Hand-over note, customer visit: rental firm, school robotics kits

The firm lends kits to schools and holiday clubs. It wants a small servo humanoid robot that walks, kicks a ball and follows it with a camera. Units go out every week, fall over many times a session and get switched off in mid-step.

**What they need**
- 1,000 robots a year.
- Twenty driven joints: six in each leg, three in each arm, two in the head. Their lesson files address exactly these.
- At most 460 mm tall, standing straight with the head level, to suit their transport cases.
- At most 2.6 kg ready to run. Children carry it.
- Carries 100 g held between both hands.
- Walks at 0.15 m/s on a flat floor.
- Runs one 45-minute lesson on a charge.
- Sees a 40 mm ball that touches its own toes.
- Keeps working after falling flat from standing, forward or backward.
- A teacher can disconnect the battery by hand, without a tool.
- Their workshop replaces any servo or lead with hand tools and no soldering.
- Dry indoor rooms only.

**What it must fit**
- Their single-board computer: 85 x 56 mm, four M2.5 holes at 58 x 49 mm.
- Their chargers: 12.6 V, 1 A, for three lithium cells, with a 5.5 x 2.5 mm plug.

**Money and making**
- Cost to make: 600 euros, bought parts included.
- We are a sheet-metal shop with a small turning section.
- Tooling money for the first year is 10,000 euros in all.
- Two fitters will build it, which leaves about three hours a robot.

---

### What one leg has to hold
The limits give 2.6 kg plus 0.1 kg of payload, or 26.5 N. Walking and kicking put all of it on one leg, so I size every leg joint for that.

### Two axes through one point
Hip and ankle each need roll and pitch. Stacking the two servos is the simple way. Even lying flat, two 24.5 mm cases with two 1.5 mm sheets between them put the axes 27.5 mm apart. At hip and ankle together that adds 55 mm to a 416.5 mm robot: 471.5 mm, over the limit.

So the axes cross. The pitch servo sits in front and the roll servo square behind it, joined by a folded carrier. The ankle uses the same block upside down. Thigh and shin are 98.5 and 98 mm between axes.

### Joint by joint, one servo rating for the limbs
- **Knee:** folded to 125 degrees, it stands 98.5 x sin 62.5 = 87 mm off the weight line. 26.5 N x 0.087 m = 2.3 N m.
- **Ankle pitch:** weight on the toe, 74 mm ahead: 2.0 N m.
- **Ankle roll:** weight on the outer edge, 51 mm out: 1.4 N m.
- **Hip roll:** the hips are 59 mm apart. All the weight over the far hip would be 1.6 N m.
- **Hip pitch:** in a full bow with the arms stretched out, about 1.4 kg at 125 mm, and 0.1 kg in the hands at 350 mm: 2.1 N m.
- **Hip yaw:** scrubbing a sole at friction 0.5, with the weight on the toe's far corner, 85 mm from the axis: 1.1 N m.
- **Shoulder pitch and roll:** 0.24 kg, taken wholly at the fingertip 237 mm away: 0.6 N m.
- **Elbow:** about 0.1 kg at 142 mm: 0.14 N m.
- **Head:** about 90 g at 40 mm: 0.04 N m.

A bus servo rated at 2.5 N m, 3.4 N m stalled, covers every limb joint at rest; what acceleration adds at the knee, with 0.2 N m to spare, has to be worked out. It has metal gears and two ball bearings. The arms could use less, but sharing the legs' servo means fewer kinds of spare on the rental firm's shelf. Only the four roll servos of hips and ankles differ: the same ratings in a deeper metal case. The head takes two small servos of 0.9 N m. Walking at 0.15 m/s on a 220 mm leg needs 39 deg/s of hip swing. The limb servos turn at 315 to 330, so I can spend gearing on torque.

Brackets screw straight to the horns. Eleven of the twenty servos also have an idler horn on the far face, so a fork holds them on both sides.

### The roll axis needs a second support
The pitch servo stands between the roll horn and the yoke's front ear, so an idler on the roll servo could not reach that ear. Carried on the horn alone, the weight on the toe, 91.5 mm from the horn face, would tilt one servo shaft with 2.4 N m. I put a turned stud and a flanged 4 x 7 x 2.5 bearing in the front ear, 36 mm from the horn face. The bearing then takes 26.5 x 91.5 / 35.75 = 68 N. The horn's screws are reached with a 1.5 mm key through holes in the front ear.

### Folded sheet, because the tooling money is small
Moulded limbs would be lighter to look at. At 2,000 euros for even a simple mould, the budget buys five, and the frame has 26 different pieces. Laser cutting and folding need only ordinary brake tools, so the frame is 5052-H32 aluminium, tumbled and anodised black.

Most pieces are 1.5 mm. That suits the legs' servo blocks: 3.5 mm lies between a servo's case and the fork round it, and a 1.5 mm sheet with a 1.6 mm screw head leaves 0.4. Hip yokes, feet, shoulder forks and elbow forks are 2 mm; hood and chest cover are 1 mm. Sheet this thin holds too few threads, so it gets pressed-in nuts. Where folds lie between a piece's screws, many of the holes are opened up to absorb the brake's error.

### Feet that make their own ankles
A separate ankle yoke would add a piece and its screws to each foot. Instead, both ears are cut out of the sole and folded up. The price is an opening 26 mm wide in a 74.5 mm sole. With the weight on the toe, 26.5 N x 61 mm on the remaining 48.5 x 2 mm gives 50 MPa. At the slit ends I estimate about 130 MPa, still to be tested, against a yield of 193. Each step repeats it, so the test must cover fatigue. In 1.5 mm sheet that would be 1.8 times as much, past yield, so the feet are 2 mm and the slits end round.

### Battery ahead, boards behind
The 11.1 V, 3,500 mAh pack weighs 215 g and lies in the belly. Behind the boards it would sit about 100 mm further back and move the centre of mass by 0.215 x 100 / 2.25 = 10 mm toward the heels. The computer stands in the back, with an expansion board stacked on it for power, fuses and servo ports.

The deck's rear edges reach 73.2 mm behind the hips. Cover screws end at 72.3, switch, jack and buttons at 71.7 and the stop button on the deck at 70.2, so the deck meets the floor first.

### A head that looks at its feet
The head tilts 60 degrees down behind a 120 degree lens. A ball at the toes then lies about 21 degrees off the lens axis, and the view passes in front of the chest. For that clear view the lens stands 4 mm proud of the hood, where it would hit the floor first in a forward fall. So a turned aluminium rim, glued on the hood round the lens, stands 6 mm out. Its edge lies 2.2 mm before the glass, where the view has spread to a radius of 4.75 + 2.2 x tan 60 = 8.6 mm; the rim's bore has 9.5. Hands are plain folded channels that squeeze an object between them; the twenty joints leave none for fingers. The arms do not swing inward past vertical, so the hands close to 2 x (51.5 + 23 - 16) = 117 mm and no further.

### Twenty leads, no splices
Chaining servos saves wire, but six leg servos at 2.2 A make 13 A, through contacts made for 3 A. Each servo therefore has its own 22 AWG lead, plugged at both ends, behind its own fuse. Leads are tied on both sides of every loop, so joints flex wire and never plugs.

### Building and mending
Servos are centred and plugged on the bench. Legs are built from the hip down and hung under the pelvis plate. Then come the rear wall, battery, shoulders, deck, boards and covers, then arms and head. The stop button's cap is pushed on through the deck once the boards are in, and pulled off before they come out. The limb leads plug into the board from below, and the battery's plug goes in last, where a hand can reach it. There are about 355 screws; at 15 seconds each they take 1.5 hours.

### Check against the brief
- **Twenty joints:** met, 2 x 6 + 2 x 3 + 2.
- **Height:** met, 416.5 mm of 460.
- **Mass:** met; 2.25 kg planned, about 2.3 kg of 2.6 when the pieces are added. The joint covers must stay within the rest.
- **100 g between the hands:** missed for anything narrower than 117 mm. For wider objects the torque is enough (at friction 0.2, 2.5 N x 0.225 m = 0.6 N m a shoulder) and the grip is to be tested. The shoulder roll must also swing inward past vertical when the arms are held forward; how far it can go before an arm, or the lead on the arm's inner side, meets the chest has to be worked out.
- **0.15 m/s:** to be tested, with kicking and following the ball; joint speed is ample.
- **45 minutes:** to be tested. The pack allows 3.5 / 0.75 = 4.7 A on average.
- **Ball at the toes:** met, 21 degrees off the axis of a 120 degree lens.
- **Backward fall:** to be tested; the deck protects the controls.
- **Forward fall:** to be tested. The rim stands 6 - 4 = 2 mm before the lens and meets the floor first. Drop tests must show that the hood's 1 mm sheet doesn't give way by as much. The camera is a plug-in spare.
- **Battery disconnected by hand:** met; the plug stands 10 mm out below the back cover. Changing the pack means undoing the chest cover's four screws.
- **Repair without soldering:** no soldering is needed, but hips and ankles are to be tested. Their pitch and roll servos come out only after the glued pivot bearing is forced out of its ear and renewed. If hand tools can't do it, the ear needs a screwed-on bearing seat. A new ankle lead also means cutting eight ties.
- **Dry rooms:** met; nothing outside the servos is sealed.
- **Computer and charger:** met, with holes at 58 x 49 mm and a 5.5 x 2.5 mm jack. The diode behind the jack ends the charge short of 12.6 V; the running time lost is to be worked out.
- **Volume and tooling:** not costed; no frame piece needs a mould or a press die.
- **Three hours:** to be tested.
- **600 euros:** not costed; the parts list must be priced before release. Folded sheet, one main servo size and the lanced feet serve it.

Other trade-offs: the servos have no brakes, so the robot sags when switched off, and falls if in mid-step. The computer loses power at that moment too, so its card needs a read-only system, still to be set up and tested. There is no foot sensor. A stalled knee squeezes a child's finger 30 mm from its axis with 3.4 / 0.03 = 113 N. The same servos can trap it at hips, ankles, shoulders and elbows. So all joints of the arms and legs need flexible covers that keep fingers out of their folds, at the cost of some bending. The main switch lies underneath when the robot has fallen on its back, so a red stop button stands on top of the deck. That face stays free whether the robot stands or lies on its front, back or side; on its back, the button's middle is still 9 mm off the floor. One press shuts off the servos' power until the main switch has been turned off and on. A dead contact in the button would not show by itself, so the handbook asks for a trial press before each lesson. The slide switch itself bears only 2 A, so switch and button only control power transistors on the board and don't carry the servos' current. The pack gives 17.5 A, while all servos stalled would ask for 56, so the control program must cap their sum. The legs' roll servos can meet behind the robot, so turning a foot far outward needs the other leg moved aside first. The two in one leg can meet as well, so the knee folds fully only when hip and ankle bend with it. The same program must refuse moves that make them meet.

To the buyer: the model that follows does not yet have the joint covers or the inward swing of the arms. Both hold up its release, the covers because children could be hurt, the swing because your brief asks for what it brings.

design.py (build123d, millimetres) builds the pieces and their assembly, and ends with product, the parts list, where each made piece names the folder of its shop programs. Its other words: bodies: what moves as one, the first standing still; joins: how the copies of a body hold; joints: a tree, each at 0 in the pose drawn; cables: drawn only; order: each copy with the way it comes from, and how far; show: about six seconds of the product at work; yearly: how many are made in a year; spec: the ratings, loads, sizes and flows of such a product; drives: what moves each axis; tools: tool points with their payload; balances: it walks, flies, swims or balances. Part 1 of 3:

FILE: design.py
"""Desktop humanoid of folded aluminium sheet, with twenty bus servos. Each link's own frame: x to the robot's left, y to its rear, z up."""
import math

from build123d import *


# Sheet. The inside radius of a bend is one thickness, and a flange that ends inside the blank has a relief
T, THIN, THICK = 1.5, 1.0, 2.0
M2, M25, M3, M4 = 2.0, 2.5, 3.0, 4.0
M2_CLEAR, M25_CLEAR, M3_CLEAR = 2.2, 2.7, 3.2
M2_FREE, M25_FREE, M3_FREE = 2.6, 3.1, 3.8  # where bends lie between a piece's screws
CLINCH = {M2: (3.6, 0.8, 4.1, 1.6), M25: (4.2, 0.9, 6.3, 1.5), M3: (4.2, 0.9, 6.3, 1.5), M4: (5.4, 0.9, 7.9, 2)}  # self-clinching nuts: shank and its length, body and its height
M2_NUT, M25_NUT, M3_NUT, M4_NUT = (CLINCH[d][0] for d in CLINCH)  # their holes
SUNK_HEAD = 4.5  # ISO 10642 M2
RELIEF, GAP = 1.5, 0.3

# Large bus servo, from its output axis
NOSE, TAIL, SERVO_W, FACE = 10, 35, 24.5, 15
PAD_FROM, PAD_TO, PAD_W = 11, 28, 14
CASE_ROWS, CASE_SIDE, CASE_DEPTH = (10, 33), 10.25, 6
HORN, HORN_R, HORN_T, HORN_CIRCLE, HORN_EYE = 18.5, 10, 3, 7, 8
SOCKET_AT = 22
SHAFT, SHAFT_PLAY = 8, 0.5  # without an idler horn the shaft ends flush in the case's back, and a sheet that lies there clears it all round
FORK, CLAMP, NOTCH = HORN + T, FACE + T, PAD_W / 2 + GAP
CASE_HOLES = [(a, s * CASE_SIDE) for a in CASE_ROWS for s in (1, -1)]
HORN_HOLES = [(HORN_CIRCLE, 0), (0, HORN_CIRCLE), (-HORN_CIRCLE, 0), (0, -HORN_CIRCLE)]

# The deeper, plain case of the hip's and ankle's roll servos
ROLL_NOSE, ROLL_TAIL, ROLL_BACK = 7.5, 38, 19.5
BACK_HOLES, BACK_DEPTH = [*CASE_HOLES, (0, 0)], 4  # in its rear face

# Small bus servo
MINI_NOSE, MINI_TAIL, MINI_W, MINI_FACE, MINI_HORN, MINI_HORN_R, MINI_SHAFT = 8, 26, 16, 13, 18, 9, 6
MINI_HOLES = [(a, s * 5.5) for a in (12, 22.5) for s in (1, -1)]

# Keyed plugs, width and thickness: JST EHR-3 at the servos, PHR-4 at the camera, PHR-2 at the fan
BUS_PLUG, CAMERA_PLUG, FAN_PLUG, PLUG_IN, PLUG_OUT = (9.5, 3.8), (9.8, 4.5), (5.8, 4.5), 5, 1.5
LIMB_PLUG, LIMB_KEY, PIN, PIN_L = (2.5, 7.5, 14), 0.8, 0.64, 6  # Futaba J at the board: thickness, width and length, its key, and the header's square pins
GRIP = 0.02  # a plug is so much tight, each side

# Each servo has its own flat lead of three 22 AWG wires. The leads stand on edge, side by side, and are tied to the link on each side of a joint
LEAD_T, LEAD_W, LANE = 1.3, 3.9, 1.4
TIE_W, TIE_T, TIE_HEAD, TIE_SLOT = 2.5, 1, 4.5, (1.5, 3.5)
NECK, WIDE_NECK, BARB, TONGUE = 4.2, 9, 1, 4  # the sheet inside a tie; a tongue is wider by a barb each side, and reaches so far beyond its tie
SADDLE_L, SADDLE_H, SADDLE_FLOOR = 8, 4.5, 1.8
BRACKET_X, BRACKET_TAIL, BRACKET_TIE, BRACKET_ROWS = 22, 13, 49, {"hip": CASE_ROWS[1], "ankle": CASE_ROWS[0]}  # the lead bracket, on a row of the roll servo's rear holes
LEAD_WINDOW = (12.5, 17, 10)  # in the block carrier's corner: from x, from y, and its length, which passes the lead's plug for the board
DECK_WINDOW, DECK_TAB_X, DECK_TAB_BEND, DECK_TAB_TIE = (-39, -13, 44, 69), -26, 70, 10

# Torso, from the point between the hips
HIP_X, YOKE_TOP, DECK, TORSO_X = 29.5, 25.5, 128.5, 50.5
YAW_Z = YOKE_TOP + HORN
PELVIS = YAW_Z + FACE
PELVIS_X, PELVIS_LIP, PELVIS_REAR = 44.5, 5.5, 37
SHOULDER_X, SHOULDER_Y, SHOULDER_Z = 51.5, 5.75, 113
MOUNT_X, MOUNT_HALF, MOUNT_LOW = TORSO_X - THIN, 16.25, 76
FRONT_WALL, REAR_WALL = SHOULDER_Y - MOUNT_HALF, SHOULDER_Y + MOUNT_HALF
WALL_SCREWS = [(43.5, 84), (43.5, 110)]
TRAY_SCREWS = [(x, 65.5) for x in (-34, -12, 12, 34)]
CHEST_SCREWS = [(-17.5, 80.5), (-17.5, 101)]
MOUNT_SCREWS = [(44.5, SHOULDER_Y + s * 8.75) for s in (1, -1)]
CRADLE_SCREWS = [(s * 20, y) for s in (1, -1) for y in (-4.5, 18)]
SPINE_SCREWS = [(s * 9.5, 36) for s in (1, -1)]
CHEST = [(-26.6, DECK), (-39.5, 103), (-39.5, 84), (-29.5, 39.5)]
DECK_FRONT, DECK_REAR, BOX_LOW, SHELF = -25.5, 73.2, 67.5, 38
BATTERY, BATTERY_Z, FOAM, STRAP_Z, STRAP_W, STRAP_T = (75, 15, 76), 45, 1, 94, 12, 0.8
LEAD_Z, LEAD_HOLE, WAIST_HOLE_Y = 51, (22, 13), 8  # the oval grommet's bore, 2 less, passes the battery's XT60 plug; a second takes the arms' leads through the pelvis
SHELF_SLOTS, SHELF_SLOT, SHELF_SLOT_Y = [12 * k - 30 for k in range(6)], (8, 2.5), -19.5  # set back from the lip's bend
LIP_TOP, LIP_PLAY, CUSHION = 42.5, 0.2, (2, 10)  # the shelf's lip stops the chest cover short of the battery; the cushion behind it: from the battery's back, and wide
POST_X, POST_Z, POST_L, FLOOR, FLOOR_EDGE = 46, 63, 14, BOX_LOW - 0.5, 51

# Boards: the computer's standard outline, with M2.5 holes at 58 x 49, for both
PCB, BOARD, BOARD_CORNER = 1.6, (85, 56), 3
BOARD_HOLES = [(3.5 + i * 58, 3.5 + j * 49) for i in (0, 1) for j in (0, 1)]
BOARD_X, BOARD_Z = 45.5, 69
STACK, STUD, POST_FLATS = (15, 18, 9), 5, 5  # the back cover's screws and controls stay inside the deck's rear edge, which takes a fall
COMPUTER_Y = REAR_WALL + T + STACK[0]
HAT_Y = COMPUTER_Y + PCB + STACK[1]
BACK_Y = HAT_Y + PCB + STACK[2]
HEADER, HEADER_H, PITCH, CHIP, CHIP_H, JACK_X, CARD_Y = (32.5, 52.5), 13.5, 2.54, (29, 32.5), 2.4, 54, 28
CARD_W, CARD_Z, READER, READER_CARD = 11, BOARD_Z + CARD_Y, (24, 10, 20), 8  # the card's extender: its housing, and the card's height in it
USB_Y, USB_Z, USB_OUT, USB_BOOT = 9, (5.6, 13.6), 2, (5, 5.5)
LEG_WAYS, ARM_WAYS = ["hip yaw", "hip roll", "ankle pitch", "ankle roll", "knee", "hip pitch"], ["shoulder pitch", "shoulder roll", "elbow"]  # the order of their plugs, from the middle outward
WAYS = {"left leg": ["left " + joint for joint in LEG_WAYS[::-1]], "arms": ["left " + joint for joint in ARM_WAYS[::-1]] + ["right " + joint for joint in ARM_WAYS],
        "right leg": ["head pan"] + ["right " + joint for joint in LEG_WAYS]}
SOCKET_SIZES = {"Power": (15.6, 8.3, 18.3), "Bus": (10, 4.2, 8.2), "Fan": (5.9, 4.8, 7.6),  # XT60PW, S3B-EH, S2B-PH-K, and angled headers of three rows: width, height, depth
                "Limb": (6 * PITCH, 3 * PITCH, 9.5), "Wide limb": (7 * PITCH, 3 * PITCH, 9.5)}
SOCKET_PINS = {"Power": (2, 7.2, 16.35, 2.7), "Bus": (3, 2.5, 6.7, 0.95), "Fan": (2, 2, 6.25, 0.75)}  # count, pitch, distance behind the mouth, hole
LIMB_MOUTH = PIN_L  # the headers' pins end at the board's edge, where the back cover's floor slides past them
PORTS = {"battery": ("Power", 31.8, 0, -90), "left leg": ("Limb", 14.5, LIMB_MOUTH, -90), "arms": ("Limb", 49, LIMB_MOUTH, -90), "right leg": ("Wide limb", 75, LIMB_MOUTH, -90),
         "tilt": ("Bus", 71, BOARD[1], 90), "fan": ("Fan", 5, 42, 180)}  # kind, mouth, and the way it faces
POWER_IN, POWER_OUT = 6, 12  # how far the XT60 plug goes in, and stands out with its sheath
MAIN_SWITCH, CHARGE_JACK, BUTTONS = (20.5, 42), (32.5, 42), [(42.5, 42), (52.5, 42)]
SWITCH_BODY, JACK_BODY, JACK_NOSE, CONTROL_H = (12.7, 6.7, 6.4), (9, 10, 8), 8, 12  # knob, nose and plungers stand 1.5 out of the back cover
SWITCH_PINS, JACK_PINS, PIN_HOLE = [(4.7 * k, 0) for k in (-1, 0, 1)], [(0, -3), (0, 3)], 1.5
STOP_AT, STOP_PIN = (47.5, 49.5), (3, 4.5, 6)  # the stop switch's front on the board, and its plunger: width, height over the board, and length
STOP_CAP, STOP_STEM, STOP_LIFT = (12, 4), (5, 4), 1  # the cap's width and height; its stem's width and hold on the plunger; its room over the deck
STOP = (BOARD_X - STOP_AT[0], HAT_Y + PCB + STOP_PIN[1], BOARD_Z + STOP_AT[1] + STOP_PIN[2])  # the plunger's end, under the deck

# Head, from the tilt axis
PAN_Y, NECK_BASE, TILT_Y, TILT_Z, NECK_EAR = 1.5, 2.5, -26, 38, 9.5
PAN_Z = DECK + NECK_BASE - MINI_HORN
HOOD = [(-12.5, -20.3), (-17, -18), (-17, 19.5), (-1.5, 30), (35, 30)]
HOOD_STRIP, HOOD_X, HOOD_SLANT, HOOD_SCREW = 13, 23, 40, (10, 16)
LENS_Z, LENS_D, LENS_Y, CARRIER_Y, CAMERA_T, CAMERA_PLUG_Z = 3, 14.5, -21, -11.5, 1.2, 12
LENS_RIM = (19, 23, 6)  # bore, width and height: it stands 2 before the lens, and outside its view
CAMERA_HOLES = [(s * 8, LENS_Z + k * 10) for s in (1, -1) for k in (1, -1)]
SPACER_D, SPACER_CHAMFER, SLEEVE_PLAY = 5, 0.2, 0.3
SPACER_L, SLEEVE_L = HOOD_X - THIN - MINI_FACE - T, HOOD_X + 0.2 - MINI_HORN

# Arms
ROLL_OUT, ROLL_DOWN, ARM_EAR, UPPER_ARM, ARM_HALF = 23, 12, 11.5, 82.5, 12.8
ELBOW_WEB, FORE_Y, FORE_HALF, FORE_X = 22.5, 12.25, 13.75, 16.5
WRIST_SCREWS = [(s * 8, k * 5.5) for s in (1, -1) for k in (1, -1)]
HAND = [(FORE_X, -23), (FORE_X, -132), (6, -142), (-13, -137)]
HAND_TABS, TAB_SCREW = [(0, 23), (0, 101), (2, 10)], 6

# Legs
THIGH, SHIN, SOLE, EAR, YOKE = 98.5, 98, 23.5, 11, 17.5
THIGH_WEB, THIGH_LEAN, THIGH_WEB_L, KNEE_TILT = (-24.3, -38), 17, 53, 31
SHIN_WEB, SHIN_LEAN, SHIN_WEB_L = (-20.7, -11), -7, 45
KNEE_SCREWS = [(10.5, 35), (-10.5, 35), (0, 46)]
LEG_SLOT = (16, 7.5)
FOOT_IN, FOOT_OUT, TOE, HEEL, OPENING = -23.5, 51, -74, 60, 53
FOOT_LIP, FOOT_RIM, RIM_SLOT_Z, RIM_SLOT_W = 7, (12.5, 15), 9.3, 2.5  # the lips lie across the die, and the rims' slots two thicknesses from the bend
FOOT_RELIEF = THICK  # the slit round the lanced ears
ROLL_Y = YOKE + HORN
BLOCK_TOP, BLOCK_END, PIVOT_Y = -7.5, -36.5, -16
EAR_Y = PIVOT_Y - THICK - 0.7  # the outer face of a yoke's front ear, clear of the pivot bracket by the brake's tolerance
BEARING_D, BEARING_W, BEARING_LIP, RING_FACE, SHIM = 7, 2.5, 0.6, 5.2, 0.5  # flanged bearing MF74, and what bears on its inner ring alone
COLLAR_D, COLLAR_L, SHOULDER_L, JOURNAL_D = 6.6, 0.7, 1, 3.99  # the pivot stud, from the bracket's face; its collar covers the clinch hole and passes the bearing's seat
PIVOT_IN, PIVOT_OUT, PIVOT_RELIEF, PIVOT_CHAMFER, M4_PITCH = 3.3, 9.5, (3, 1.1), 0.5, 0.7
PIVOT_KEY, PIVOT_PILOT, DRILL_POINT = (2, 2.5), (1.9, 3.2), 140  # its hexagon socket, and the hole that is drilled for the broach: across and deep
BEARING_SEAT = BEARING_D + 0.02  # room for the retaining compound

LEAN, SWAY, PAN, TILT = 8, 1.5, 33, -17
ARM_POSE = {1: (-38, 28, 87), -1: (-21.5, 24.5, 110)}  # shoulder pitch, shoulder roll, elbow
LEG_POSE = {1: (12.5, 12, 19), -1: (11.5, 6.5, 19)}  # hip yaw, roll, pitch
LEFT_KNEE = 26.5

X, Y, Z = Vector(1, 0, 0), Vector(0, 1, 0), Vector(0, 0, 1)
THROUGH = dict(amount=300, both=True, mode=Mode.SUBTRACT)
PIERCE = dict(amount=THICK, both=True, mode=Mode.SUBTRACT)
TRIM = dict(amount=300, both=True, mode=Mode.INTERSECT)


# ---------------------------------------------------------------- sketches

def side(x=0):
    return Plane.YZ.offset(x)


def front(y=0):
    return Plane.XZ.offset(-y)


def top(z=0):
    return Plane.XY.offset(z)


def facing(at, z, x=None):
    return Plane(at, x_dir=x, z_dir=z).location


def facet(plane, start, end):
    """The plane of one facet of a section drawn on plane: x across the strip, y from start to end."""
    a, b = plane.from_local_coords(start), plane.from_local_coords(end)
    return Plane(a, x_dir=plane.z_dir, z_dir=plane.z_dir.cross(b - a))


def across(face, along):
    """The plane of a section through a facet: x across it, y out of it."""
    return Plane(face.origin + face.y_dir * along, x_dir=face.x_dir, z_dir=-face.y_dir)


def slanted(origin, angle, along, off=0):
    """The point so far along a line at angle from origin, and so far to its left."""
    p = Vector(origin) + Vector(along, off).rotate(Axis.Z, angle)
    return p.X, p.Y


def setback(angle, t):
    return 2 * t * math.tan(math.radians(angle) / 2)


def ear(x, y, r):
    return x, y, r, "ear"


def outline(plane, *corners):
    """A closed outline: (x, y) is a sharp corner, (x, y, r) a rounded one, and ear(x, y, r) runs round that circle."""
    points, count = [Vector(c[:2]) for c in corners], len(corners)
    turn = math.copysign(1, sum(points[k - 1].cross(points[k]).Z for k in range(count)))

    def toward(k, step):
        """Where the straight line that leaves corner k ends."""
        other = (k + step) % count
        if len(corners[other]) < 4:
            return points[other]
        ray, r = points[k] - points[other], corners[other][2]
        return points[other] + ray.normalized().rotate(Axis.Z, step * turn * math.degrees(math.acos(r / ray.length))) * r

    stations = []
    for k, (p, c) in enumerate(zip(points, corners)):
        if len(c) == 2:
            stations.append([p])
        elif len(c) == 3:
            a, b = (toward(k, -1) - p).normalized(), (toward(k, 1) - p).normalized()
            half = math.radians(a.get_angle(b)) / 2
            stations.append([p + a * c[2] / math.tan(half), p + (a + b).normalized() * c[2] * (1 / math.sin(half) - 1), p + b * c[2] / math.tan(half)])
        else:
            a, b = toward(k - 1, 1), toward((k + 1) % count, -1)
            stations.append([a, p + (b - a).normalized().rotate(Axis.Z, -90 * turn) * c[2], b])
    with BuildSketch() as sketch:
        with BuildLine():
            for before, here in zip(stations[-1:] + stations, stations):
                if (here[0] - before[-1]).length > 1e-6:
                    Line(before[-1], here[0])
                if len(here) == 3:
                    ThreePointArc(*here)
        make_face()
    face = sketch.face()
    return plane * (face if face.normal_at().Z > 0 else -face)


def mirrored(*corners):
    """The corners of the right half, followed by those of the left."""
    return [*corners, *((-c[0], *c[1:]) for c in reversed(corners))]


def strip(plane, points, t=T):
    """The section of a folded strip. The points lie on its outer face, the metal inside the first bend."""
    p = [Vector(q) for q in points]
    ways = [(b - a).normalized() for a, b in zip(p, p[1:])]
    turns = [math.copysign(1, a.cross(b).Z) for a, b in zip(ways, ways[1:])]
    inward = [w.rotate(Axis.Z, 90 * turns[0]) for w in ways]
    shifts = [inward[0], *((a + b) / (1 + a.dot(b)) for a, b in zip(inward, inward[1:])), inward[-1]]
    radii = [(2 * t, t) if turn == turns[0] else (t, 2 * t) for turn in turns]
    faces = [[(q.X, q.Y, *([radii[k - 1][n]] if 0 < k < len(p) - 1 else [])) for k, q in enumerate(a + s * t * n for a, s in zip(p, shifts))] for n in (0, 1)]
    return outline(plane, *faces[0], *reversed(faces[1]))


def channel(plane, half, web, tips, t=T):
    """The section of a U: its web's outer face lies at web, and its legs reach to tips."""
    return strip(plane, [(-half, tips), (-half, web), (half, web), (half, tips)], t)


def box(plane, x0, x1, y0, y1, r=0):
    return outline(plane, *((x, y, r) if r else (x, y) for x, y in ((x0, y0), (x1, y0), (x1, y1), (x0, y1))))


def rounds(plane, d, *centres):
    with BuildSketch() as sketch:
        with Locations(*centres):
            Circle(d / 2)
    return plane * sketch.sketch


def slots(plane, width, *ends):
    """Slots between pairs of centres."""
    with BuildSketch() as sketch:
        for a, b in ends:
            SlotCenterPoint((Vector(a) + Vector(b)) / 2, b, width)
    return plane * sketch.sketch


def hexagon(plane, flats):
    with BuildSketch() as sketch:
        RegularPolygon(flats / 2, 6, major_radius=False)
    return plane * sketch.sketch


def horn_holes(plane, x=0, y=0, eye=HORN_EYE, d=M2_CLEAR):
    """The servo horn's face: four M2 on a circle of 14, and room for the centre screw."""
    with BuildSketch() as sketch:
        with Locations((x, y)):
            Circle(eye / 2)
            with Locations(*HORN_HOLES):
                Circle(d / 2)
    return plane * sketch.sketch


def oval(plane, size, x=0, y=0, more=0):
    reach = (size[0] - size[1]) / 2
    return slots(plane, size[1] + more, ((x - reach, y), (x + reach, y)))


def plug_section(plane, size, more=0):
    """The part of a JST plug that enters its socket, with its key."""
    half, high = size[0] / 2 - 1 + more, size[1] / 2 - 0.45
    return outline(plane, *mirrored((half, -high), (half, high - 0.6), (1, high - 0.6), (1, high)))


def both_sides(points):
    points = list(points)
    return [(s * x, y) for s in (1, -1) for x, y in points]


def on_board(x, y):
    """A point of the board stack, as x and z of the torso."""
    return BOARD_X - x, BOARD_Z + y


def port_pins(name):
    """Where a socket's pins go through the expansion board."""
    kind, x, y, angle = PORTS[name]
    count, pitch, depth, _ = SOCKET_PINS[kind]
    return [slanted((x, y), angle, -depth, ((count - 1) / 2 - k) * pitch) for k in range(count)]


def columns(count):
    """How far each column of a limb's header lies from its middle."""
    return [(k - (count - 1) / 2) * PITCH for k in range(count)]


def belly(z):
    """The y at which the shelf's lip lies behind the chest cover's lower facet."""
    (y0, z0), (y1, z1) = CHEST[2:]
    return y0 + ((y1 - y0) * (z0 - z) + (THIN + LIP_PLAY) * math.dist(*CHEST[2:])) / (z0 - z1)


# ---------------------------------------------------------------- where the leads are tied

def tie_face(at, out, way, angle=0):
    """A tie's place on the left side, on a face that looks toward out. Its y runs along the leads, away from the board: toward way, turned by angle about out."""
    return Plane(facing(at, out, way.cross(out)) * Rot(0, 0, angle))


def tie_slot(face, neck, *sides):
    """Room for a tie beside its neck: a slot in a cheek, or a notch in a tongue."""
    return [box(face, s * neck / 2, s * (neck / 2 + TIE_SLOT[0]), -TIE_SLOT[1] / 2, TIE_SLOT[1] / 2, 0.4) for s in sides]


def barbs(face):
    """They stand in a cheek's long slot, and keep a tie from sliding along it."""
    return [box(face, 0, NECK / 2 + BARB, s * TIE_SLOT[1] / 2, s * (TIE_SLOT[1] / 2 + T), 0.4) for s in (1, -1)]


def tongue(face, neck, start, end):
    return box(face, -neck / 2 - BARB, neck / 2 + BARB, start, end, 1)


def deck_tab(along):
    return slanted((DECK_WINDOW[3] - setback(DECK_TAB_BEND, T), DECK - T), 180 - DECK_TAB_BEND, along)


WAIST_TIE = tie_face((33, FLOOR_EDGE - T, 47), Y, -Z, 45)
HIP_TIE = tie_face((0, ROLL_Y + ROLL_BACK + SADDLE_H, 0), Y, -Z, -20)
THIGH_TIES = [tie_face((FORK, 10.8, -25), X, -Z, 4), tie_face((FORK, 5.5, -65), X, -Z, -32.5)]
SHIN_TIES = [tie_face((FORK, 8.45, -34), X, -Z, 9), tie_face((FORK, 3.2, -54), X, -Z, 11.5)]
SHOULDER_TIE = tie_face((-5.5, 6.5, MOUNT_LOW - SHOULDER_Z - 2 * T), -Z, X, -35)  # on the shoulder mount
ARM_TIE = tie_face((0, CLAMP, -36.5), Y, -Z)
DECK_TIE = tie_face((DECK_TAB_X, *deck_tab(DECK_TAB_TIE)), -Y.rotate(Axis.X, 90 - DECK_TAB_BEND), Z.rotate(Axis.X, 90 - DECK_TAB_BEND))
HEAD_TIE = tie_face((MINI_FACE, MINI_TAIL + 3, 10), -X, -Y)


# ---------------------------------------------------------------- torso

def make_pelvis_plate():
    """The yaw servos hang under it."""
    flat, front_flat = PELVIS_X - 2 * T, FRONT_WALL + 2 * T
    with BuildPart() as plate:
        extrude(outline(top(PELVIS), *mirrored((flat, front_flat), (flat, REAR_WALL), (flat + 1, REAR_WALL + 2), (flat + 1, PELVIS_REAR, 2))), amount=T)
        extrude(channel(front(-4), PELVIS_X, PELVIS, PELVIS + PELVIS_LIP), amount=-23)
        extrude(strip(side(), [(FRONT_WALL, PELVIS + 10), (FRONT_WALL, PELVIS), (0, PELVIS)]), amount=flat, both=True)
        extrude(rounds(front(), M2_NUT, *TRAY_SCREWS), **THROUGH)
        extrude(oval(top(PELVIS), LEAD_HOLE, 0, WAIST_HOLE_Y), **PIERCE)  # the arms' leads
        for x in (HIP_X, -HIP_X):
            extrude(box(top(), x - NOTCH, x + NOTCH, PAD_FROM - GAP, PAD_TO + GAP, 0.5), **THROUGH)
            extrude(rounds(top(PELVIS), SHAFT + 2 * SHAFT_PLAY, (x, 0)), **PIERCE)  # the yaw shaft's end turns here
            extrude(rounds(top(), M2_CLEAR, *((x + b, a) for a, b in CASE_HOLES)), **THROUGH)
    return plate.part


def make_battery_tray():
    """The torso's front wall, with the battery's shelf, whose lip takes a blow on the chest cover"""
    y, flat, low = FRONT_WALL - T, MOUNT_X - 2 * T, SHELF - T
    with BuildPart() as tray:
        extrude(outline(front(y), *mirrored((38, low + 2 * T), (38, low + 4), (42, 66), (flat, 72), (flat, 118, 3))), amount=-T)
        extrude(channel(top(MOUNT_LOW), MOUNT_X, FRONT_WALL, -22), amount=30)
        extrude(strip(side(), [(FRONT_WALL, low + 4), (FRONT_WALL, low), (belly(low), low), (belly(LIP_TOP), LIP_TOP)]), amount=38, both=True)
        extrude(rounds(side(), M2_NUT, *CHEST_SCREWS), **THROUGH)
        with Locations(*(facing((x, y, z), -Y) for x, z in TRAY_SCREWS)):  # flush heads, under the battery
            CounterSinkHole(M2_FREE / 2, SUNK_HEAD / 2, T + 1, 90)
        extrude(rounds(front(), M2_FREE, *both_sides(WALL_SCREWS)), **THROUGH)
        extrude(oval(front(), LEAD_HOLE, 0, LEAD_Z), **THROUGH)  # battery lead
        for x in SHELF_SLOTS:
            extrude(oval(top(low), SHELF_SLOT, x, SHELF_SLOT_Y), **PIERCE)
        for s in (1, -1):  # strap slots
            extrude(box(front(), s * BATTERY[0] / 2, s * (BATTERY[0] / 2 + 2), STRAP_Z - STRAP_W / 2 - 0.5, STRAP_Z + STRAP_W / 2 + 0.5), **THROUGH)
    return tray.part


def make_shoulder_mount():
    """Built about the pitch axis; the servo's face lies on x = 0."""
    under, low, inner = DECK - T - SHOULDER_Z, MOUNT_LOW - SHOULDER_Z, MOUNT_X - T
    flat, ledge, root = MOUNT_HALF - 2 * T, low - 2 * T, 5.5
    with BuildPart() as mount:
        extrude(tongue(SHOULDER_TIE, NECK, -TONGUE, 10), amount=-T)  # a tongue for the arm's leads; the rear one of the two is used
        extrude(tie_slot(SHOULDER_TIE, NECK, 1, -1), **PIERCE)
        split(bisect_by=side(-T), keep=Keep.BOTTOM)
        extrude(strip(front(flat), [(T, low + 1), (T, ledge), (-T - 0.3, ledge)]), amount=flat - root)
        mirror(about=Plane.XZ)
        extrude(box(side(), -flat, flat, low, under - 2 * T), amount=T)
        extrude(strip(top(low + 3), [(-7.5, -MOUNT_HALF), (T, -MOUNT_HALF), (T, MOUNT_HALF), (-7.5, MOUNT_HALF)]), amount=36)
        for y in (flat, -5.25):
            extrude(strip(front(y), [(T, 0), (T, under), (-6.5, under)]), amount=flat - 5.25)
        extrude(rounds(side(T / 2), 2 * (HORN_R + GAP), (0, 0)), amount=T, both=True, mode=Mode.SUBTRACT)
        extrude(box(side(), -5.25, 5.25, 0, under), **PIERCE)
        extrude(box(side(), -NOTCH, NOTCH, -PAD_TO - GAP, 0, 0.5), **PIERCE)
        extrude(rounds(side(), M2_CLEAR, *((b, -a) for a, b in CASE_HOLES)), **THROUGH)
        extrude(rounds(front(), M2_NUT, *((x - inner, z - SHOULDER_Z) for x, z in WALL_SCREWS)), **THROUGH)
        extrude(rounds(top(under), M2_NUT, *((x - inner, y - SHOULDER_Y) for x, y in MOUNT_SCREWS)), **PIERCE)
    return mount.part


def make_board_plate():
    """The torso's rear wall, which carries the board stack"""
    low, high, half = PELVIS + T, DECK - T, TORSO_X - T - 0.2
    foot = 42
    with BuildPart() as plate:
        extrude(outline(front(REAR_WALL), *mirrored((foot, low + 2 * T), (foot, low + 4.5, 0.75), (foot + RELIEF, low + 4.5, 0.75), (foot + RELIEF, low - 0.5, 1), (half, low - 0.5, 1), (half, high - 2 * T + 1, 2),
                                                    (31.5, high - 2 * T + 1), (31.5, high - 4.5, 0.75), (30, high - 4.5, 0.75), (30, high - 2 * T))), amount=-T)
        extrude(strip(side(), [(REAR_WALL, low + 6), (REAR_WALL, low), (PELVIS_REAR, low)]), amount=foot, both=True)
        extrude(box(top(low), -foot - 0.5, foot + 0.5, 28, PELVIS_REAR, 0.5), amount=T)
        extrude(strip(side(), [(REAR_WALL, high - 6), (REAR_WALL, high), (41, high)]), amount=30, both=True)
        extrude(outline(top(96), *mirrored((9.5, REAR_WALL - 1), (9.5, 31, 1), (6, 31, 1), (6, 42))), amount=40, mode=Mode.SUBTRACT)  # pan servo
        extrude(rounds(top(high), M2_NUT, *SPINE_SCREWS), **PIERCE)
        extrude(rounds(top(high), 5, *both_sides([(HIP_X - CASE_SIDE, CASE_ROWS[1])])), **PIERCE)  # for the driver
        extrude(rounds(top(low), M2_FREE, *both_sides((HIP_X + b, a) for a, b in CASE_HOLES[2:])), **PIERCE)
        extrude(rounds(front(), M2_FREE, *both_sides(WALL_SCREWS)), **THROUGH)
        extrude(rounds(front(), M25_NUT, *(on_board(*h) for h in BOARD_HOLES)), **THROUGH)
        extrude(rounds(front(), M25_CLEAR, (POST_X, POST_Z), (-POST_X, POST_Z)), **THROUGH)
    return plate.part


def make_pan_cradle():
    """Hangs the pan servo under the deck"""
    high, floor, half = DECK - T, PAN_Z - MINI_FACE, 10.5
    with BuildPart() as cradle:
        extrude(strip(front(-8), [(-24, high), (-half, high), (-half, floor), (half, floor), (half, high), (24, high)]), amount=-29.5)
        extrude(box(top(floor), -9, 9, 15, PAN_Y + MINI_TAIL, 2), amount=-T)
        extrude(rounds(top(high), M2_NUT, *CRADLE_SCREWS), **PIERCE)
        extrude(rounds(top(floor), M2_CLEAR, *((b, PAN_Y + a) for a, b in MINI_HOLES)), **PIERCE)
        extrude(rounds(top(floor), MINI_SHAFT + 2 * SHAFT_PLAY, (0, PAN_Y)), **PIERCE)  # the pan shaft's end turns here
    return cradle.part


def make_deck():
    start, flat = REAR_WALL + 0.5, TORSO_X - 2 * T
    with BuildPart() as deck:
        extrude(channel(front(start), TORSO_X, DECK, BOX_LOW), amount=start - DECK_REAR)
        extrude(outline(side(), (start, DECK + 1), (DECK_REAR, DECK + 1), (DECK_REAR, BOX_LOW, 2), (start, BOX_LOW, 2)), **TRIM)
        extrude(outline(top(DECK), *mirrored((TORSO_X, DECK_FRONT, 1), (TORSO_X, start - RELIEF), (flat - RELIEF, start - RELIEF, 0.75), (flat - RELIEF, start, 0.75), (flat - 0.5, start), (flat - 0.5, start + 2))), amount=-T)
        extrude(rounds(top(DECK), M2_FREE, *both_sides(MOUNT_SCREWS), *CRADLE_SCREWS, *SPINE_SCREWS), **PIERCE)
        extrude(rounds(top(DECK), 2 * MINI_HORN_R + 1, (0, PAN_Y)), **PIERCE)
        extrude(rounds(top(DECK), 8, (8.5, 48)), **PIERCE)
        extrude(slots(top(DECK), 4, ((32, 40), (42, 40))), **PIERCE)
        extrude(rounds(top(DECK), STOP_STEM[0] + 2, STOP[:2]), **PIERCE)  # the stop button's stem
        extrude(box(top(DECK), *DECK_WINDOW, 2), **PIERCE)  # the head's leads leave here
        extrude(strip(side(DECK_TAB_X), [(DECK_REAR, DECK - T), deck_tab(0), deck_tab(DECK_TAB_TIE)]), amount=NECK / 2 + BARB, both=True)  # a tab holds them off the edges
        extrude(tongue(DECK_TIE, NECK, -TONGUE, TONGUE), amount=-T)
        extrude(tie_slot(DECK_TIE, NECK, 1, -1), **PIERCE)
        extrude(box(side(-TORSO_X), REAR_WALL + 3, HAT_Y, CARD_Z - 12.5, CARD_Z + 12.5, 2), **PIERCE)  # a fingertip pushes the memory card, and it springs out
        extrude(box(side(-TORSO_X), COMPUTER_Y - 1, HAT_Y, BOARD_Z + 1, BOARD_Z + BOARD[1] - 3, 2), **PIERCE)  # USB and Ethernet
    return deck.part


def make_chest_cover():
    upper, lower = facet(side(), *CHEST[:2]), facet(side(), *CHEST[2:])
    (y, high), (_, low) = CHEST[1:3]
    half, flat, length = MOUNT_X - 0.2, TORSO_X - 2 * THIN, math.dist(*CHEST[2:])
    with BuildPart() as cover:
        extrude(strip(side(), CHEST, THIN), amount=half, both=True)
        extrude(outline(lower, (half + 1, 13), (43, 19.5, 4), (39.5, length, 4), (30, length), (30, length + 1), (half + 1, length + 1)), **PIERCE)
        extrude(slots(upper, 3, *(((x, 11.5), (x - 5, 23.5)) for x in (34.5, 42.5))), **PIERCE)
        extrude(outline(front(y), (half + 1, low + 1), (flat - 1, low + 1, 0.5), (flat - 1, low + 2, 0.5), (flat, low + 2), (flat, high - 2.5), (flat - 1, high - 2.5, 0.5), (flat - 1, high - 1.5, 0.5), (half + 1, high - 1.5)), **PIERCE)
        extrude(strip(top(low + 2), [(flat - 3, y), (TORSO_X, y), (TORSO_X, y + 4)], THIN), amount=high - low - 4.5)
        extrude(outline(side(MOUNT_X), (y + 2, 75), (y + 3, 71), (FRONT_WALL, 71, 1), (FRONT_WALL, DECK - T - 0.2), (-27.4, DECK - T - 0.2), (y + 2, high + 4)), amount=THIN)
        extrude(rounds(side(TORSO_X), M2_FREE, *CHEST_SCREWS), **PIERCE)
        split(bisect_by=Plane.YZ)
        mirror(about=Plane.YZ)
    return cover.part


def make_back_cover():
    """Rear wall and floor of the board box"""
    y, half, tab = BACK_Y + T, TORSO_X - T - 0.2, REAR_WALL + T + POST_L
    edges = lambda port, more: [on_board(PORTS[port][1] + s * (SOCKET_SIZES[PORTS[port][0]][0] / 2 + more), 0)[0] for s in (1, -1)]
    switch, reach = on_board(*MAIN_SWITCH), WIDE_NECK / 2 + BARB
    outer, inner = (WAIST_TIE.from_local_coords((s * reach, -reach)) for s in (1, -1))
    with BuildPart() as cover:
        extrude(strip(side(), [(y, DECK - T - 0.2), (y, FLOOR), (tab + T, FLOOR), (tab + T, POST_Z - 3)]), amount=half, both=True)
        extrude(outline(front(), *mirrored((half + 1, 0), (half + 1, DECK - T - 3), (half - 2, DECK - T))), **TRIM)
        extrude(box(top(FLOOR + 2), -42.5, 42.5, tab - 3, FLOOR_EDGE, 1), amount=-12, mode=Mode.SUBTRACT)  # the computer's power, video and sound sockets
        extrude(strip(side(inner.X), [(FLOOR_EDGE + 1, FLOOR + T), (FLOOR_EDGE - 2 * T, FLOOR + T), (FLOOR_EDGE - 2 * T, inner.Z)]), amount=outer.X - inner.X)  # a tab for each leg's leads
        extrude(outline(WAIST_TIE, (reach, -reach), (reach, TONGUE, 1), (-reach, TONGUE, 1), (-reach, -reach), (0, -2 * reach)), amount=-T)
        extrude(tie_slot(WAIST_TIE, WIDE_NECK, 1, -1), **PIERCE)
        mirror(about=Plane.YZ)
        for first, last in (("arms", "left leg"), ("right leg", "right leg")):  # the battery and the limbs are plugged in from below
            extrude(box(top(FLOOR + 2 * T), edges(first, 1)[0], edges(last, 1)[1], HAT_Y, y + 2, 1), amount=-3 * T, mode=Mode.SUBTRACT)
        extrude(rounds(front(y), M25_CLEAR, *(on_board(*h) for h in BOARD_HOLES)), **PIERCE)
        extrude(rounds(front(tab), M25_FREE, (POST_X, POST_Z), (-POST_X, POST_Z)), **PIERCE)
        extrude(box(front(y), switch[0] - 5.5, switch[0] + 5.5, switch[1] - 4, switch[1] + 4, 2), **PIERCE)
        extrude(rounds(front(y), JACK_NOSE + 1, on_board(*CHARGE_JACK)), **PIERCE)
        extrude(rounds(front(y), 6, *(on_board(*b) for b in BUTTONS)), **PIERCE)
        extrude(slots(front(y), 3, *(((7 * k, 80), (7 * k, 102)) for k in range(-5, 6))), **PIERCE)
    return cover.part


def make_stop_cap():
    """Turned, and pushed on the stop switch's plunger through the deck. The plunger's end is z = 0."""
    (width, high), (stem, hold), rise = STOP_CAP, STOP_STEM, DECK + STOP_LIFT - STOP[2]
    with BuildPart() as cap:
        extrude(rounds(top(-hold), stem, (0, 0)), amount=hold + rise)
        extrude(rounds(top(rise), width, (0, 0)), amount=high)
        chamfer(cap.faces().sort_by(Axis.Z)[-1].edges(), 0.5)
        extrude(rounds(top(), STOP_PIN[0] - 2 * GRIP, (0, 0)), amount=-hold, mode=Mode.SUBTRACT)
    return cap.part


# ---------------------------------------------------------------- head

def make_neck_fork():
    """Built on the deck, about the pan axis."""
    half = MINI_HORN + T
    with BuildPart() as fork:
        extrude(channel(front(), half, NECK_BASE, 60), amount=60, both=True)
        extrude(outline(side(), (-17, 0), (0, 0), (0, 24, 6), ear(TILT_Y, TILT_Z, NECK_EAR), (-17, 21, 3)), **TRIM)
        extrude(outline(top(NECK_BASE), *mirrored((half - 2 * T, -2), (half - 2 * T, 10.5, 3))), amount=T)
        extrude(outline(top(NECK_BASE), *mirrored((14, -18), (13, -10.5, 1))), **PIERCE)
        extrude(horn_holes(top(NECK_BASE), eye=6.5), **PIERCE)
        extrude(slots(top(NECK_BASE), M2_CLEAR, *(((s * HORN_CIRCLE, 0), (s * 12, 0)) for s in (1, -1))), **PIERCE)
        extrude(horn_holes(side(), TILT_Y, TILT_Z, eye=6.5), **THROUGH)
        extrude(slots(side(), 2, ((-11, 24.5), (-19, 29))), **THROUGH)
    return fork.part


def make_camera_carrier():
    """Holds the camera on the tilt servo, and carries the hood"""
    with BuildPart() as carrier:
        extrude(channel(top(), MINI_FACE + T, CARRIER_Y, 40), amount=30, both=True)
        extrude(outline(side(), (-12, -10), (MINI_TAIL, -10, 2), (MINI_TAIL, 9, 2), (14, 20.5, 2), (4, 20.5, 2), (-5, 16.5, 2), (-12, 16.5)), **TRIM)
        extrude(tongue(HEAD_TIE, NECK, -TONGUE, 10), amount=-T)  # the head's leads are tied here
        extrude(tie_slot(HEAD_TIE, NECK, 1, -1), **PIERCE)
        extrude(strip(side(), [(CARRIER_Y + T, -9), (CARRIER_Y + T, -14), (HOOD[1][0] + THIN, -14)]), amount=9, both=True)  # the hood's face bears on this lip
        extrude(slots(side(), MINI_SHAFT + 0.6, ((0, 0), (MINI_TAIL + 5, 0))), **THROUGH)
        extrude(rounds(side(), M2_CLEAR, *MINI_HOLES), **THROUGH)
        extrude(rounds(side(), M3_NUT, HOOD_SCREW), **THROUGH)
        extrude(rounds(front(CARRIER_Y), M2_NUT, *CAMERA_HOLES), **PIERCE)
        extrude(box(front(CARRIER_Y), -5, 5, CAMERA_PLUG_Z - 3.5, 20, 1), **PIERCE)
    return carrier.part


def make_head_hood():
    face_y, high = HOOD[1][0], HOOD[3][1]
    corner = HOOD_STRIP + setback(HOOD_SLANT, THIN)
    brow_l = (HOOD_X - corner) / math.cos(math.radians(HOOD_SLANT))
    brow_end = brow_l - setback(90 - HOOD_SLANT, THIN)
    brow, cheek = (lambda s: slanted((corner, high), -HOOD_SLANT, s)), (lambda s: slanted((corner, face_y), HOOD_SLANT, s))
    eave, forehead = brow(brow_l)[1], facet(side(), *HOOD[2:4])
    slit = math.dist(*HOOD[2:4]) - 4
    with BuildPart() as hood:
        extrude(strip(side(), HOOD, THIN), amount=HOOD_STRIP)
        extrude(strip(top(-9), [(5, face_y), cheek(0), cheek(9)], THIN), amount=26)
        cheek_face = facet(top(), cheek(0), cheek(9))
        extrude(outline(cheek_face, (-9, 1.5), (-3, 9), (-3, 10), (-10, 10), (-10, 1.5)), amount=THIN + 0.2, both=True, mode=Mode.SUBTRACT)
        extrude(outline(cheek_face, (17, 1.5), (12.5, 9), (12.5, 10), (18, 10), (18, 1.5)), amount=THIN + 0.2, both=True, mode=Mode.SUBTRACT)
        extrude(strip(front(0), [(5, high), brow(0), brow(brow_l), (HOOD_X, eave - 2)], THIN), amount=-HOOD[4][0])
        brow_face = facet(front(), brow(0), brow(brow_l))
        extrude(outline(brow_face, (0, 1.5), (-4, brow_end - 1), (-4, brow_l + 3), (1, brow_l + 3), (1, 1.5)), amount=3, both=True, mode=Mode.SUBTRACT)
        extrude(outline(brow_face, (-35, 1.5), (-30, brow_end - 1), (-30, brow_l + 3), (-36, brow_l + 3), (-36, 1.5)), amount=3, both=True, mode=Mode.SUBTRACT)
        extrude(outline(side(HOOD_X), (4, eave - 1.5), (-12, 13.5, 2), (-12, -9.5, 2), (9, -9.5, 2), (12.5, -1.5, 2), (19, 0.5, 2), (30, 7.5, 2), (30, eave - 1.5)), amount=-THIN)
        extrude(rounds(side(HOOD_X), M3_FREE, HOOD_SCREW), **PIERCE)
        extrude(rounds(side(HOOD_X), SPACER_D + SLEEVE_PLAY, (0, 0)), **PIERCE)
        mirror(about=Plane.YZ)
        extrude(rounds(front(face_y), LENS_D + 1, (0, LENS_Z)), **PIERCE)
        extrude(rounds(forehead, 2.5, (0, slit)), **PIERCE)
        tip = forehead.from_local_coords((0, slit))
        extrude(outline(side(), (face_y - 1, LENS_Z), (face_y + 3, LENS_Z), (tip.Y + 1.4, tip.Z - 2), (tip.Y - 1.4, tip.Z + 2), (face_y - 1, tip.Z)), amount=0.5, both=True, mode=Mode.SUBTRACT)
    return hood.part


def spacer(length):
    with BuildPart() as tube:
        extrude(rounds(top(), SPACER_D, (0, 0)), amount=length)
        chamfer(tube.edges().filter_by(GeomType.CIRCLE), SPACER_CHAMFER)
        extrude(rounds(top(), M3_CLEAR, (0, 0)), **THROUGH)
    return tube.part


def make_hood_spacer():
    return spacer(SPACER_L)


def make_hood_sleeve():
    """The hood turns on it, on the tilt axis."""
    return spacer(SLEEVE_L)


def make_lens_rim():
    """Turned, and glued on the hood's face: it meets the floor before the lens does."""
    bore, outer, high = LENS_RIM
    with BuildPart() as rim:
        extrude(rounds(top(), outer, (0, 0)), amount=high)
        chamfer(rim.faces().sort_by(Axis.Z)[-1].edges(), 0.5)
        extrude(rounds(top(), bore, (0, 0)), **THROUGH)
    return rim.part


# ---------------------------------------------------------------- arms

def make_shoulder_fork():
    """The pitch horn lies on x = 0."""
    with BuildPart() as fork:
        extrude(strip(top(), [(40, -HORN - THICK), (0, -HORN - THICK), (0, HORN + THICK), (40, HORN + THICK)], THICK), amount=30, both=True)
        extrude(outline(front(), (-1, ARM_EAR), (15.5, ARM_EAR, 3), ear(ROLL_OUT, -ROLL_DOWN, ARM_EAR), (8.5, -ARM_EAR, 2), (-1, -ARM_EAR)), **TRIM)
        extrude(horn_holes(side()), **PIERCE)
        extrude(horn_holes(front(), ROLL_OUT, -ROLL_DOWN), **THROUGH)
    return fork.part


def make_arm_bracket():
    """Two stand back to back, a quarter turn apart: the nuts of each meet the plain holes of the other."""
    hole = UPPER_ARM / 2 - CASE_ROWS[1]
    with BuildPart() as bracket:
        extrude(channel(side(), CLAMP, 0, 15), amount=15, both=True)
        extrude(outline(front(), *mirrored((ARM_HALF, -1), (ARM_HALF, hole + 3, 2), (NOTCH, hole + 3, 2), (NOTCH, 6, 0.75), (3, 6), (3, 4, 0.75))), **TRIM)
        extrude(rounds(front(), M2_CLEAR, (CASE_SIDE, hole), (-CASE_SIDE, hole)), **THROUGH)
        extrude(rounds(top(), M2_NUT, *HORN_HOLES[::2]), **PIERCE)
        extrude(rounds(top(), M2_CLEAR, *HORN_HOLES[1::2]), **PIERCE)
    return bracket.part


def make_elbow_fork():
    y0, y1 = FORE_Y - FORE_HALF, FORE_Y + FORE_HALF
    with BuildPart() as fork:
        extrude(strip(front(), mirrored((HORN + THICK, 15), (HORN + THICK, -15), (16, -ELBOW_WEB)), THICK), amount=30, both=True)
        extrude(outline(side(), (y1, -7, 3), ear(0, 0, ARM_EAR), (y0, -13.5), (y0, -ELBOW_WEB - 1), (y1, -ELBOW_WEB - 1)), **TRIM)
        extrude(horn_holes(side()), **THROUGH)
        extrude(rounds(top(-ELBOW_WEB), M2_FREE, *((x, FORE_Y + y) for x, y in WRIST_SCREWS)), **PIERCE)
    return fork.part


def hand_screws():
    """Where the cheeks are screwed to the cover's tabs, as x and z."""
    points = [facet(front(), *HAND[k:k + 2]).from_local_coords((0, along, -TAB_SCREW)) for k, along in HAND_TABS]
    return [(p.X, p.Z) for p in points]


def make_forearm_cheek_a():
    y, high, edge = -FORE_HALF, -ELBOW_WEB - 2 * T, FORE_X - T - GAP
    with BuildPart() as cheek:
        extrude(outline(front(y), (-16, high), (-16, -69, 5), (-6, -108.5, 1.5), (-16, -111, 2), (-16, -136, 2), (*HAND[2], 2), (*HAND[1], 2), (FORE_X, high)), amount=-T)
        extrude(strip(side(-16), [(y, high - 2), (y, -ELBOW_WEB), (-1, -ELBOW_WEB)]), amount=edge + 16)
        extrude(slots(front(y), 5, ((-9, -32.5), (-9, -65.5)), ((-9, -124), (-0.5, -126))), **PIERCE)
        extrude(rounds(front(y), M25_FREE, *hand_screws()), **PIERCE)
        extrude(rounds(top(-ELBOW_WEB), M2_NUT, *WRIST_SCREWS), **PIERCE)
    return cheek.part


def make_forearm_cheek_b():
    with BuildPart() as cheek:
        mirror(make_forearm_cheek_a(), about=Plane.XZ)
    return cheek.part


def make_hand_cover():
    half, tab = FORE_HALF - T, 4.5
    flat = half - 2 * T
    with BuildPart() as cover:
        extrude(strip(front(), HAND), amount=half, both=True)
        for k, along in HAND_TABS:
            face, a, b = facet(front(), *HAND[k:k + 2]), along - tab, along + tab
            for s in (1, -1):
                notch = [(half + 1, a - RELIEF), (flat - 1, a - RELIEF, 0.75), (flat - 1, a, 0.75), (flat, a), (flat, b), (flat - 1, b, 0.75), (flat - 1, b + RELIEF, 0.75), (half + 1, b + RELIEF)]
                extrude(outline(face, *((s * c[0], *c[1:]) for c in notch)), amount=-T, mode=Mode.SUBTRACT)
            extrude(channel(across(face, along), half, 0, -TAB_SCREW - 4), amount=tab, both=True)
        extrude(rounds(front(), M25_NUT, *hand_screws()), **THROUGH)
    return cover.part


# ---------------------------------------------------------------- legs

def roll_yoke(depth):
    """Two ears on the roll axis, over a web at z = -depth. The rear one takes the horn, the front one the bearing."""
    with BuildPart() as yoke:
        extrude(strip(side(), [(EAR_Y, EAR + 1), (EAR_Y, -depth), (YOKE, -depth), (YOKE, EAR + 1)], THICK), amount=EAR + 1, both=True)
        extrude(outline(front(), (-EAR, -depth - 1), (EAR, -depth - 1), ear(0, 0, EAR)), **TRIM)
        extrude(horn_holes(front(YOKE)), **PIERCE)
        extrude(horn_holes(front(EAR_Y), eye=BEARING_SEAT), **PIERCE)  # a straight 1.5 hexagon key reaches the rear ear's socket screws through these
    return yoke.part

def make_hip_yoke():
    with BuildPart() as yoke:
        add(roll_yoke(YOKE_TOP))
        extrude(horn_holes(top(-YOKE_TOP)), **PIERCE)
        extrude(rounds(front(), 1.6, (8, -18.5), (-8, -18.5)), **THROUGH)
    return yoke.part


def make_left_foot():
    z, lip, bend, (low, high) = -SOLE, (-16, 42), 2 * THICK, FOOT_RIM
    y0, y1, middle, slit, r = TOE + 10, HEEL - 10, -10, EAR + FOOT_RELIEF, FOOT_RELIEF / 2
    with BuildPart() as foot:
        extrude(strip(front(), [(FOOT_IN, 0), (FOOT_IN, z), (FOOT_OUT, z), (FOOT_OUT, 0)], THICK), amount=80, both=True)
        extrude(outline(side(), (y0, z - 1), (y0, z + bend + 1), (middle - 28, z + high, 3), (middle - 18, z + high, 2), (middle - 13, z + low, 2), (middle + 13, z + low, 2), (middle + 18, z + high, 2), (middle + 28, z + high, 3), (y1, z + bend + 1), (y1, z - 1)), **TRIM)
        extrude(slots(side(), RIM_SLOT_W, ((middle - 21, z + RIM_SLOT_Z), (middle + 21, z + RIM_SLOT_Z))), **THROUGH)
        extrude(outline(top(z), (FOOT_IN + bend, y0), (lip[0], TOE + bend), (lip[1], TOE + bend), (FOOT_OUT - bend, y0), (FOOT_OUT - bend, y1), (lip[1], HEEL - bend), (lip[0], HEEL - bend), (FOOT_IN + bend, y1)), amount=THICK)
        extrude(strip(side(lip[0]), [(TOE, z + FOOT_LIP), (TOE, z), (HEEL, z), (HEEL, z + FOOT_LIP)], THICK), amount=lip[1] - lip[0])
        for y in (TOE + THICK / 2, HEEL - THICK / 2):
            for x, s in zip(lip, (1, -1)):
                extrude(outline(front(y), (x, z + bend + 0.2), (x + 3.8 * s, z + FOOT_LIP + 1), (x, z + FOOT_LIP + 1)), **PIERCE)
        for s, outer in ((1, YOKE), (-1, -EAR_Y)):  # the ankle's ears are lanced out of the sole; their slits end round, clear of the bend
            root = s * (outer - bend)
            start = root - s * (r + 0.5)
            extrude(outline(top(z + THICK / 2), (slit, start, r), ear(0, s * (OPENING - slit), slit), (-slit, start, r), (-EAR, start, r), (-EAR, root), (EAR, root), (EAR, start, r)), **PIERCE)
        add(roll_yoke(SOLE))
    return foot.part


def make_right_foot():
    with BuildPart() as foot:
        mirror(make_left_foot(), about=Plane.YZ)
    return foot.part


def block_flanges(way):
    """The strips that lie beside the pitch servo's raised pad, from its rear (1) or its front (-1)."""
    return outline(side(), (way * NOTCH, BLOCK_TOP, 1.5), (way * NOTCH, BLOCK_END, 1.5), (way * 30, BLOCK_END), (way * 30, BLOCK_TOP))


def make_block_carrier():
    """Holds the roll servo square behind the pitch servo; both tails point to -z."""
    web, (x, y, length) = ROLL_Y - FACE, LEAD_WINDOW
    with BuildPart() as carrier:
        extrude(channel(top(), CLAMP, web, 0), amount=-40)
        extrude(block_flanges(1), **TRIM)
        extrude(outline(front(web), *mirrored((NOTCH + 1.5, BLOCK_TOP + 1), (NOTCH + 1.5, BLOCK_TOP), (NOTCH, BLOCK_TOP - 1.5), (NOTCH, -PAD_TO - GAP, 0.5))), **PIERCE)
        extrude(rounds(front(web), M2_CLEAR, *((b, -a) for a, b in CASE_HOLES)), **PIERCE)
        extrude(rounds(side(), M2_CLEAR, *((CASE_SIDE, -a) for a in CASE_ROWS)), **THROUGH)
        extrude(slots(side(), 2.5, ((14, -16), (14, -20))), **THROUGH)
        for s in (1, -1):  # the pitch servo's lead leaves the block here, out of reach of the thigh's and the shin's web
            extrude(box(top(-SOCKET_AT), s * x, s * FORK, y, web + 1), amount=length / 2, both=True, mode=Mode.SUBTRACT)
    return carrier.part


def make_lead_bracket():
    """Lies across the roll servo's rear face, and holds the leads outside the cheek that sweeps past it"""
    y, face = ROLL_Y + ROLL_BACK + T, tie_face((BRACKET_X, BRACKET_TIE, 0), X, -Y)
    with BuildPart() as bracket:
        extrude(strip(top(), [(-BRACKET_TAIL, y), (BRACKET_X, y), (BRACKET_X, BRACKET_TIE)]), amount=NECK / 2 + BARB, both=True)
        extrude(tongue(face, NECK, -TONGUE, TONGUE), amount=-T)
        extrude(tie_slot(face, NECK, 1, -1), **PIERCE)
        extrude(rounds(front(y), M2_CLEAR, (CASE_SIDE, 0), (-CASE_SIDE, 0)), **PIERCE)
    return bracket.part


def make_pivot_bracket():
    with BuildPart() as bracket:
        extrude(channel(top(), CLAMP, PIVOT_Y, 0), amount=-40)
        extrude(block_flanges(-1), **TRIM)
        extrude(outline(front(PIVOT_Y), (-8, BLOCK_TOP - 1), (8, BLOCK_TOP - 1), ear(0, 0, 8)), amount=-T)
        extrude(rounds(front(), M4_NUT, (0, 0)), **THROUGH)
        extrude(rounds(side(), M2_FREE, *((-CASE_SIDE, -a) for a in CASE_ROWS)), **THROUGH)
    return bracket.part


def make_pivot_stud():
    """Screwed into the bracket's nut up to its collar; the bearing's inner ring is clamped on its shoulder. The bracket's face is z = 0."""
    r, c, (neck, relief), seat = M4 / 2, PIVOT_CHAMFER, PIVOT_RELIEF, SHOULDER_L + BEARING_W
    with BuildPart() as stud:
        revolve(outline(Plane.XZ, (0, -PIVOT_IN), (r - c, -PIVOT_IN), (r, c - PIVOT_IN), (r, -relief), (neck / 2, -relief), (neck / 2, 0), (COLLAR_D / 2, 0), (COLLAR_D / 2, COLLAR_L), (RING_FACE / 2, COLLAR_L),
                        (RING_FACE / 2, SHOULDER_L), (JOURNAL_D / 2, SHOULDER_L), (JOURNAL_D / 2, seat), (r, seat), (r, PIVOT_OUT - c), (r - c, PIVOT_OUT), (0, PIVOT_OUT)), Axis.Z)
        pilot, deep = PIVOT_PILOT[0] / 2, PIVOT_OUT - PIVOT_PILOT[1]
        revolve(outline(Plane.XZ, (0, PIVOT_OUT), (pilot, PIVOT_OUT), (pilot, deep), (0, deep - pilot / math.tan(math.radians(DRILL_POINT / 2)))), Axis.Z, mode=Mode.SUBTRACT)
        extrude(hexagon(top(PIVOT_OUT), PIVOT_KEY[0]), amount=-PIVOT_KEY[1], mode=Mode.SUBTRACT)
    return stud.part


def thigh_web(along, deep=0):
    return slanted(THIGH_WEB, -90 - THIGH_LEAN, along, deep)


def shin_web(along, deep=0):
    return slanted(SHIN_WEB, -90 - SHIN_LEAN, along, deep)


def knee_case(tailward, up=0):
    return slanted((0, -THIGH), 180 - KNEE_TILT, tailward, -up)


THIGH_FRONT, SHIN_FRONT = facet(side(), thigh_web(0), thigh_web(1)), facet(side(), shin_web(0), shin_web(1))


def leg_slots(face, *places):
    return slots(face, LEG_SLOT[1], *(((-LEG_SLOT[0] / 2, s), (LEG_SLOT[0] / 2, s)) for s in places))


def make_thigh():
    end, cap, flat = THIGH_WEB_L, thigh_web(THIGH_WEB_L + 2.5), FORK - 2 * T
    cap_end = slanted(cap, -90 - THIGH_LEAN + 67, 12)
    with BuildPart() as thigh:
        extrude(channel(across(THIGH_FRONT, 0), FORK, 0, 2 * T), amount=-end)
        for x in (HORN, -FORK):
            extrude(outline(side(x), (*thigh_web(0, 6), 2), thigh_web(0, 2 * T), thigh_web(end, 2 * T), (*thigh_web(end + 3.5, 4.5), 1), (-28, -96, 2), (-20, -86, 8), (-11, -80.5, 8), (0, -77.5, 4), (15, -54, 4), ear(0, 0, EAR)), amount=T)
        extrude(strip(side(), [thigh_web(end - 2), cap, cap_end]), amount=flat, both=True)
        for s in (1, -1):
            extrude(outline(facet(side(), cap, cap_end), (s * flat, 8), (s * (flat - 3), 12), (s * (flat - 3), 13), (s * (flat + 0.2), 13), (s * (flat + 0.2), 8)), **PIERCE)
        extrude(horn_holes(side()), **THROUGH)
        extrude(slots(side(FORK), 4, ((8, -53.5), (-4, -72.5))) - barbs(THIGH_TIES[1]), **THROUGH)
        extrude(tie_slot(THIGH_TIES[0], NECK, 1), **THROUGH)  # for the upper tie; the lower one goes through the long slot
        extrude(rounds(side(), 3.5, *(knee_case(a, b) for a, b in CASE_HOLES[2:])), **THROUGH)
        extrude(leg_slots(THIGH_FRONT, 7.5, 20), **PIERCE)
        extrude(rounds(THIGH_FRONT, M25_CLEAR, *KNEE_SCREWS), **PIERCE)
    return thigh.part


def make_knee_mount():
    leg, rim, k = -BLOCK_TOP, CASE_SIDE + 2.75, knee_case
    with BuildPart() as mount:
        extrude(channel(across(THIGH_FRONT, 0), CLAMP, T, 60), amount=-80)
        extrude(outline(side(), thigh_web(27, 0), (*thigh_web(27, 9), 2), (*k(leg, rim), 1.5), (*k(leg, NOTCH), 1.5), (*k(PAD_TO + GAP, NOTCH), 0.5), (*k(PAD_TO + GAP, -NOTCH), 0.5), (*k(leg, -NOTCH), 1.5), (*k(leg, -rim), 1.5),
                        k(CASE_ROWS[1], -rim), thigh_web(55, 3 * T), thigh_web(50.5, 3 * T), thigh_web(50.5, 0)), **TRIM)
        extrude(rounds(side(), M2_CLEAR, *(k(a, b) for a, b in CASE_HOLES)), **THROUGH)
        extrude(rounds(THIGH_FRONT.offset(T), M25_NUT, *KNEE_SCREWS), **PIERCE)
    return mount.part


def make_shin():
    with BuildPart() as shin:
        extrude(channel(across(SHIN_FRONT, 0), FORK, 0, 2 * T), amount=-SHIN_WEB_L)
        for x in (HORN, -FORK):
            extrude(outline(side(x), shin_web(0, 2 * T), shin_web(SHIN_WEB_L, 2 * T), ear(0, -SHIN, EAR), (17, -93, 4), (19.5, -65, 5), (12.5, -51, 20), (10, -30, 40), ear(0, 0, EAR - 0.5), (-17, -3, 6)), amount=T)
        extrude(horn_holes(side()), **THROUGH)
        extrude(horn_holes(side(), 0, -SHIN), **THROUGH)
        extrude(slots(side(FORK), 5, ((1, -20), (10, -64.5))) - barbs(SHIN_TIES[0]), **THROUGH)
        extrude(tie_slot(SHIN_TIES[1], NECK, 1), **THROUGH)  # for the lower tie; both go through the long slot
        extrude(rounds(side(), 4, (10.5, -89)), **THROUGH)
        extrude(leg_slots(SHIN_FRONT, 15, 33), **PIERCE)
    return shin.part
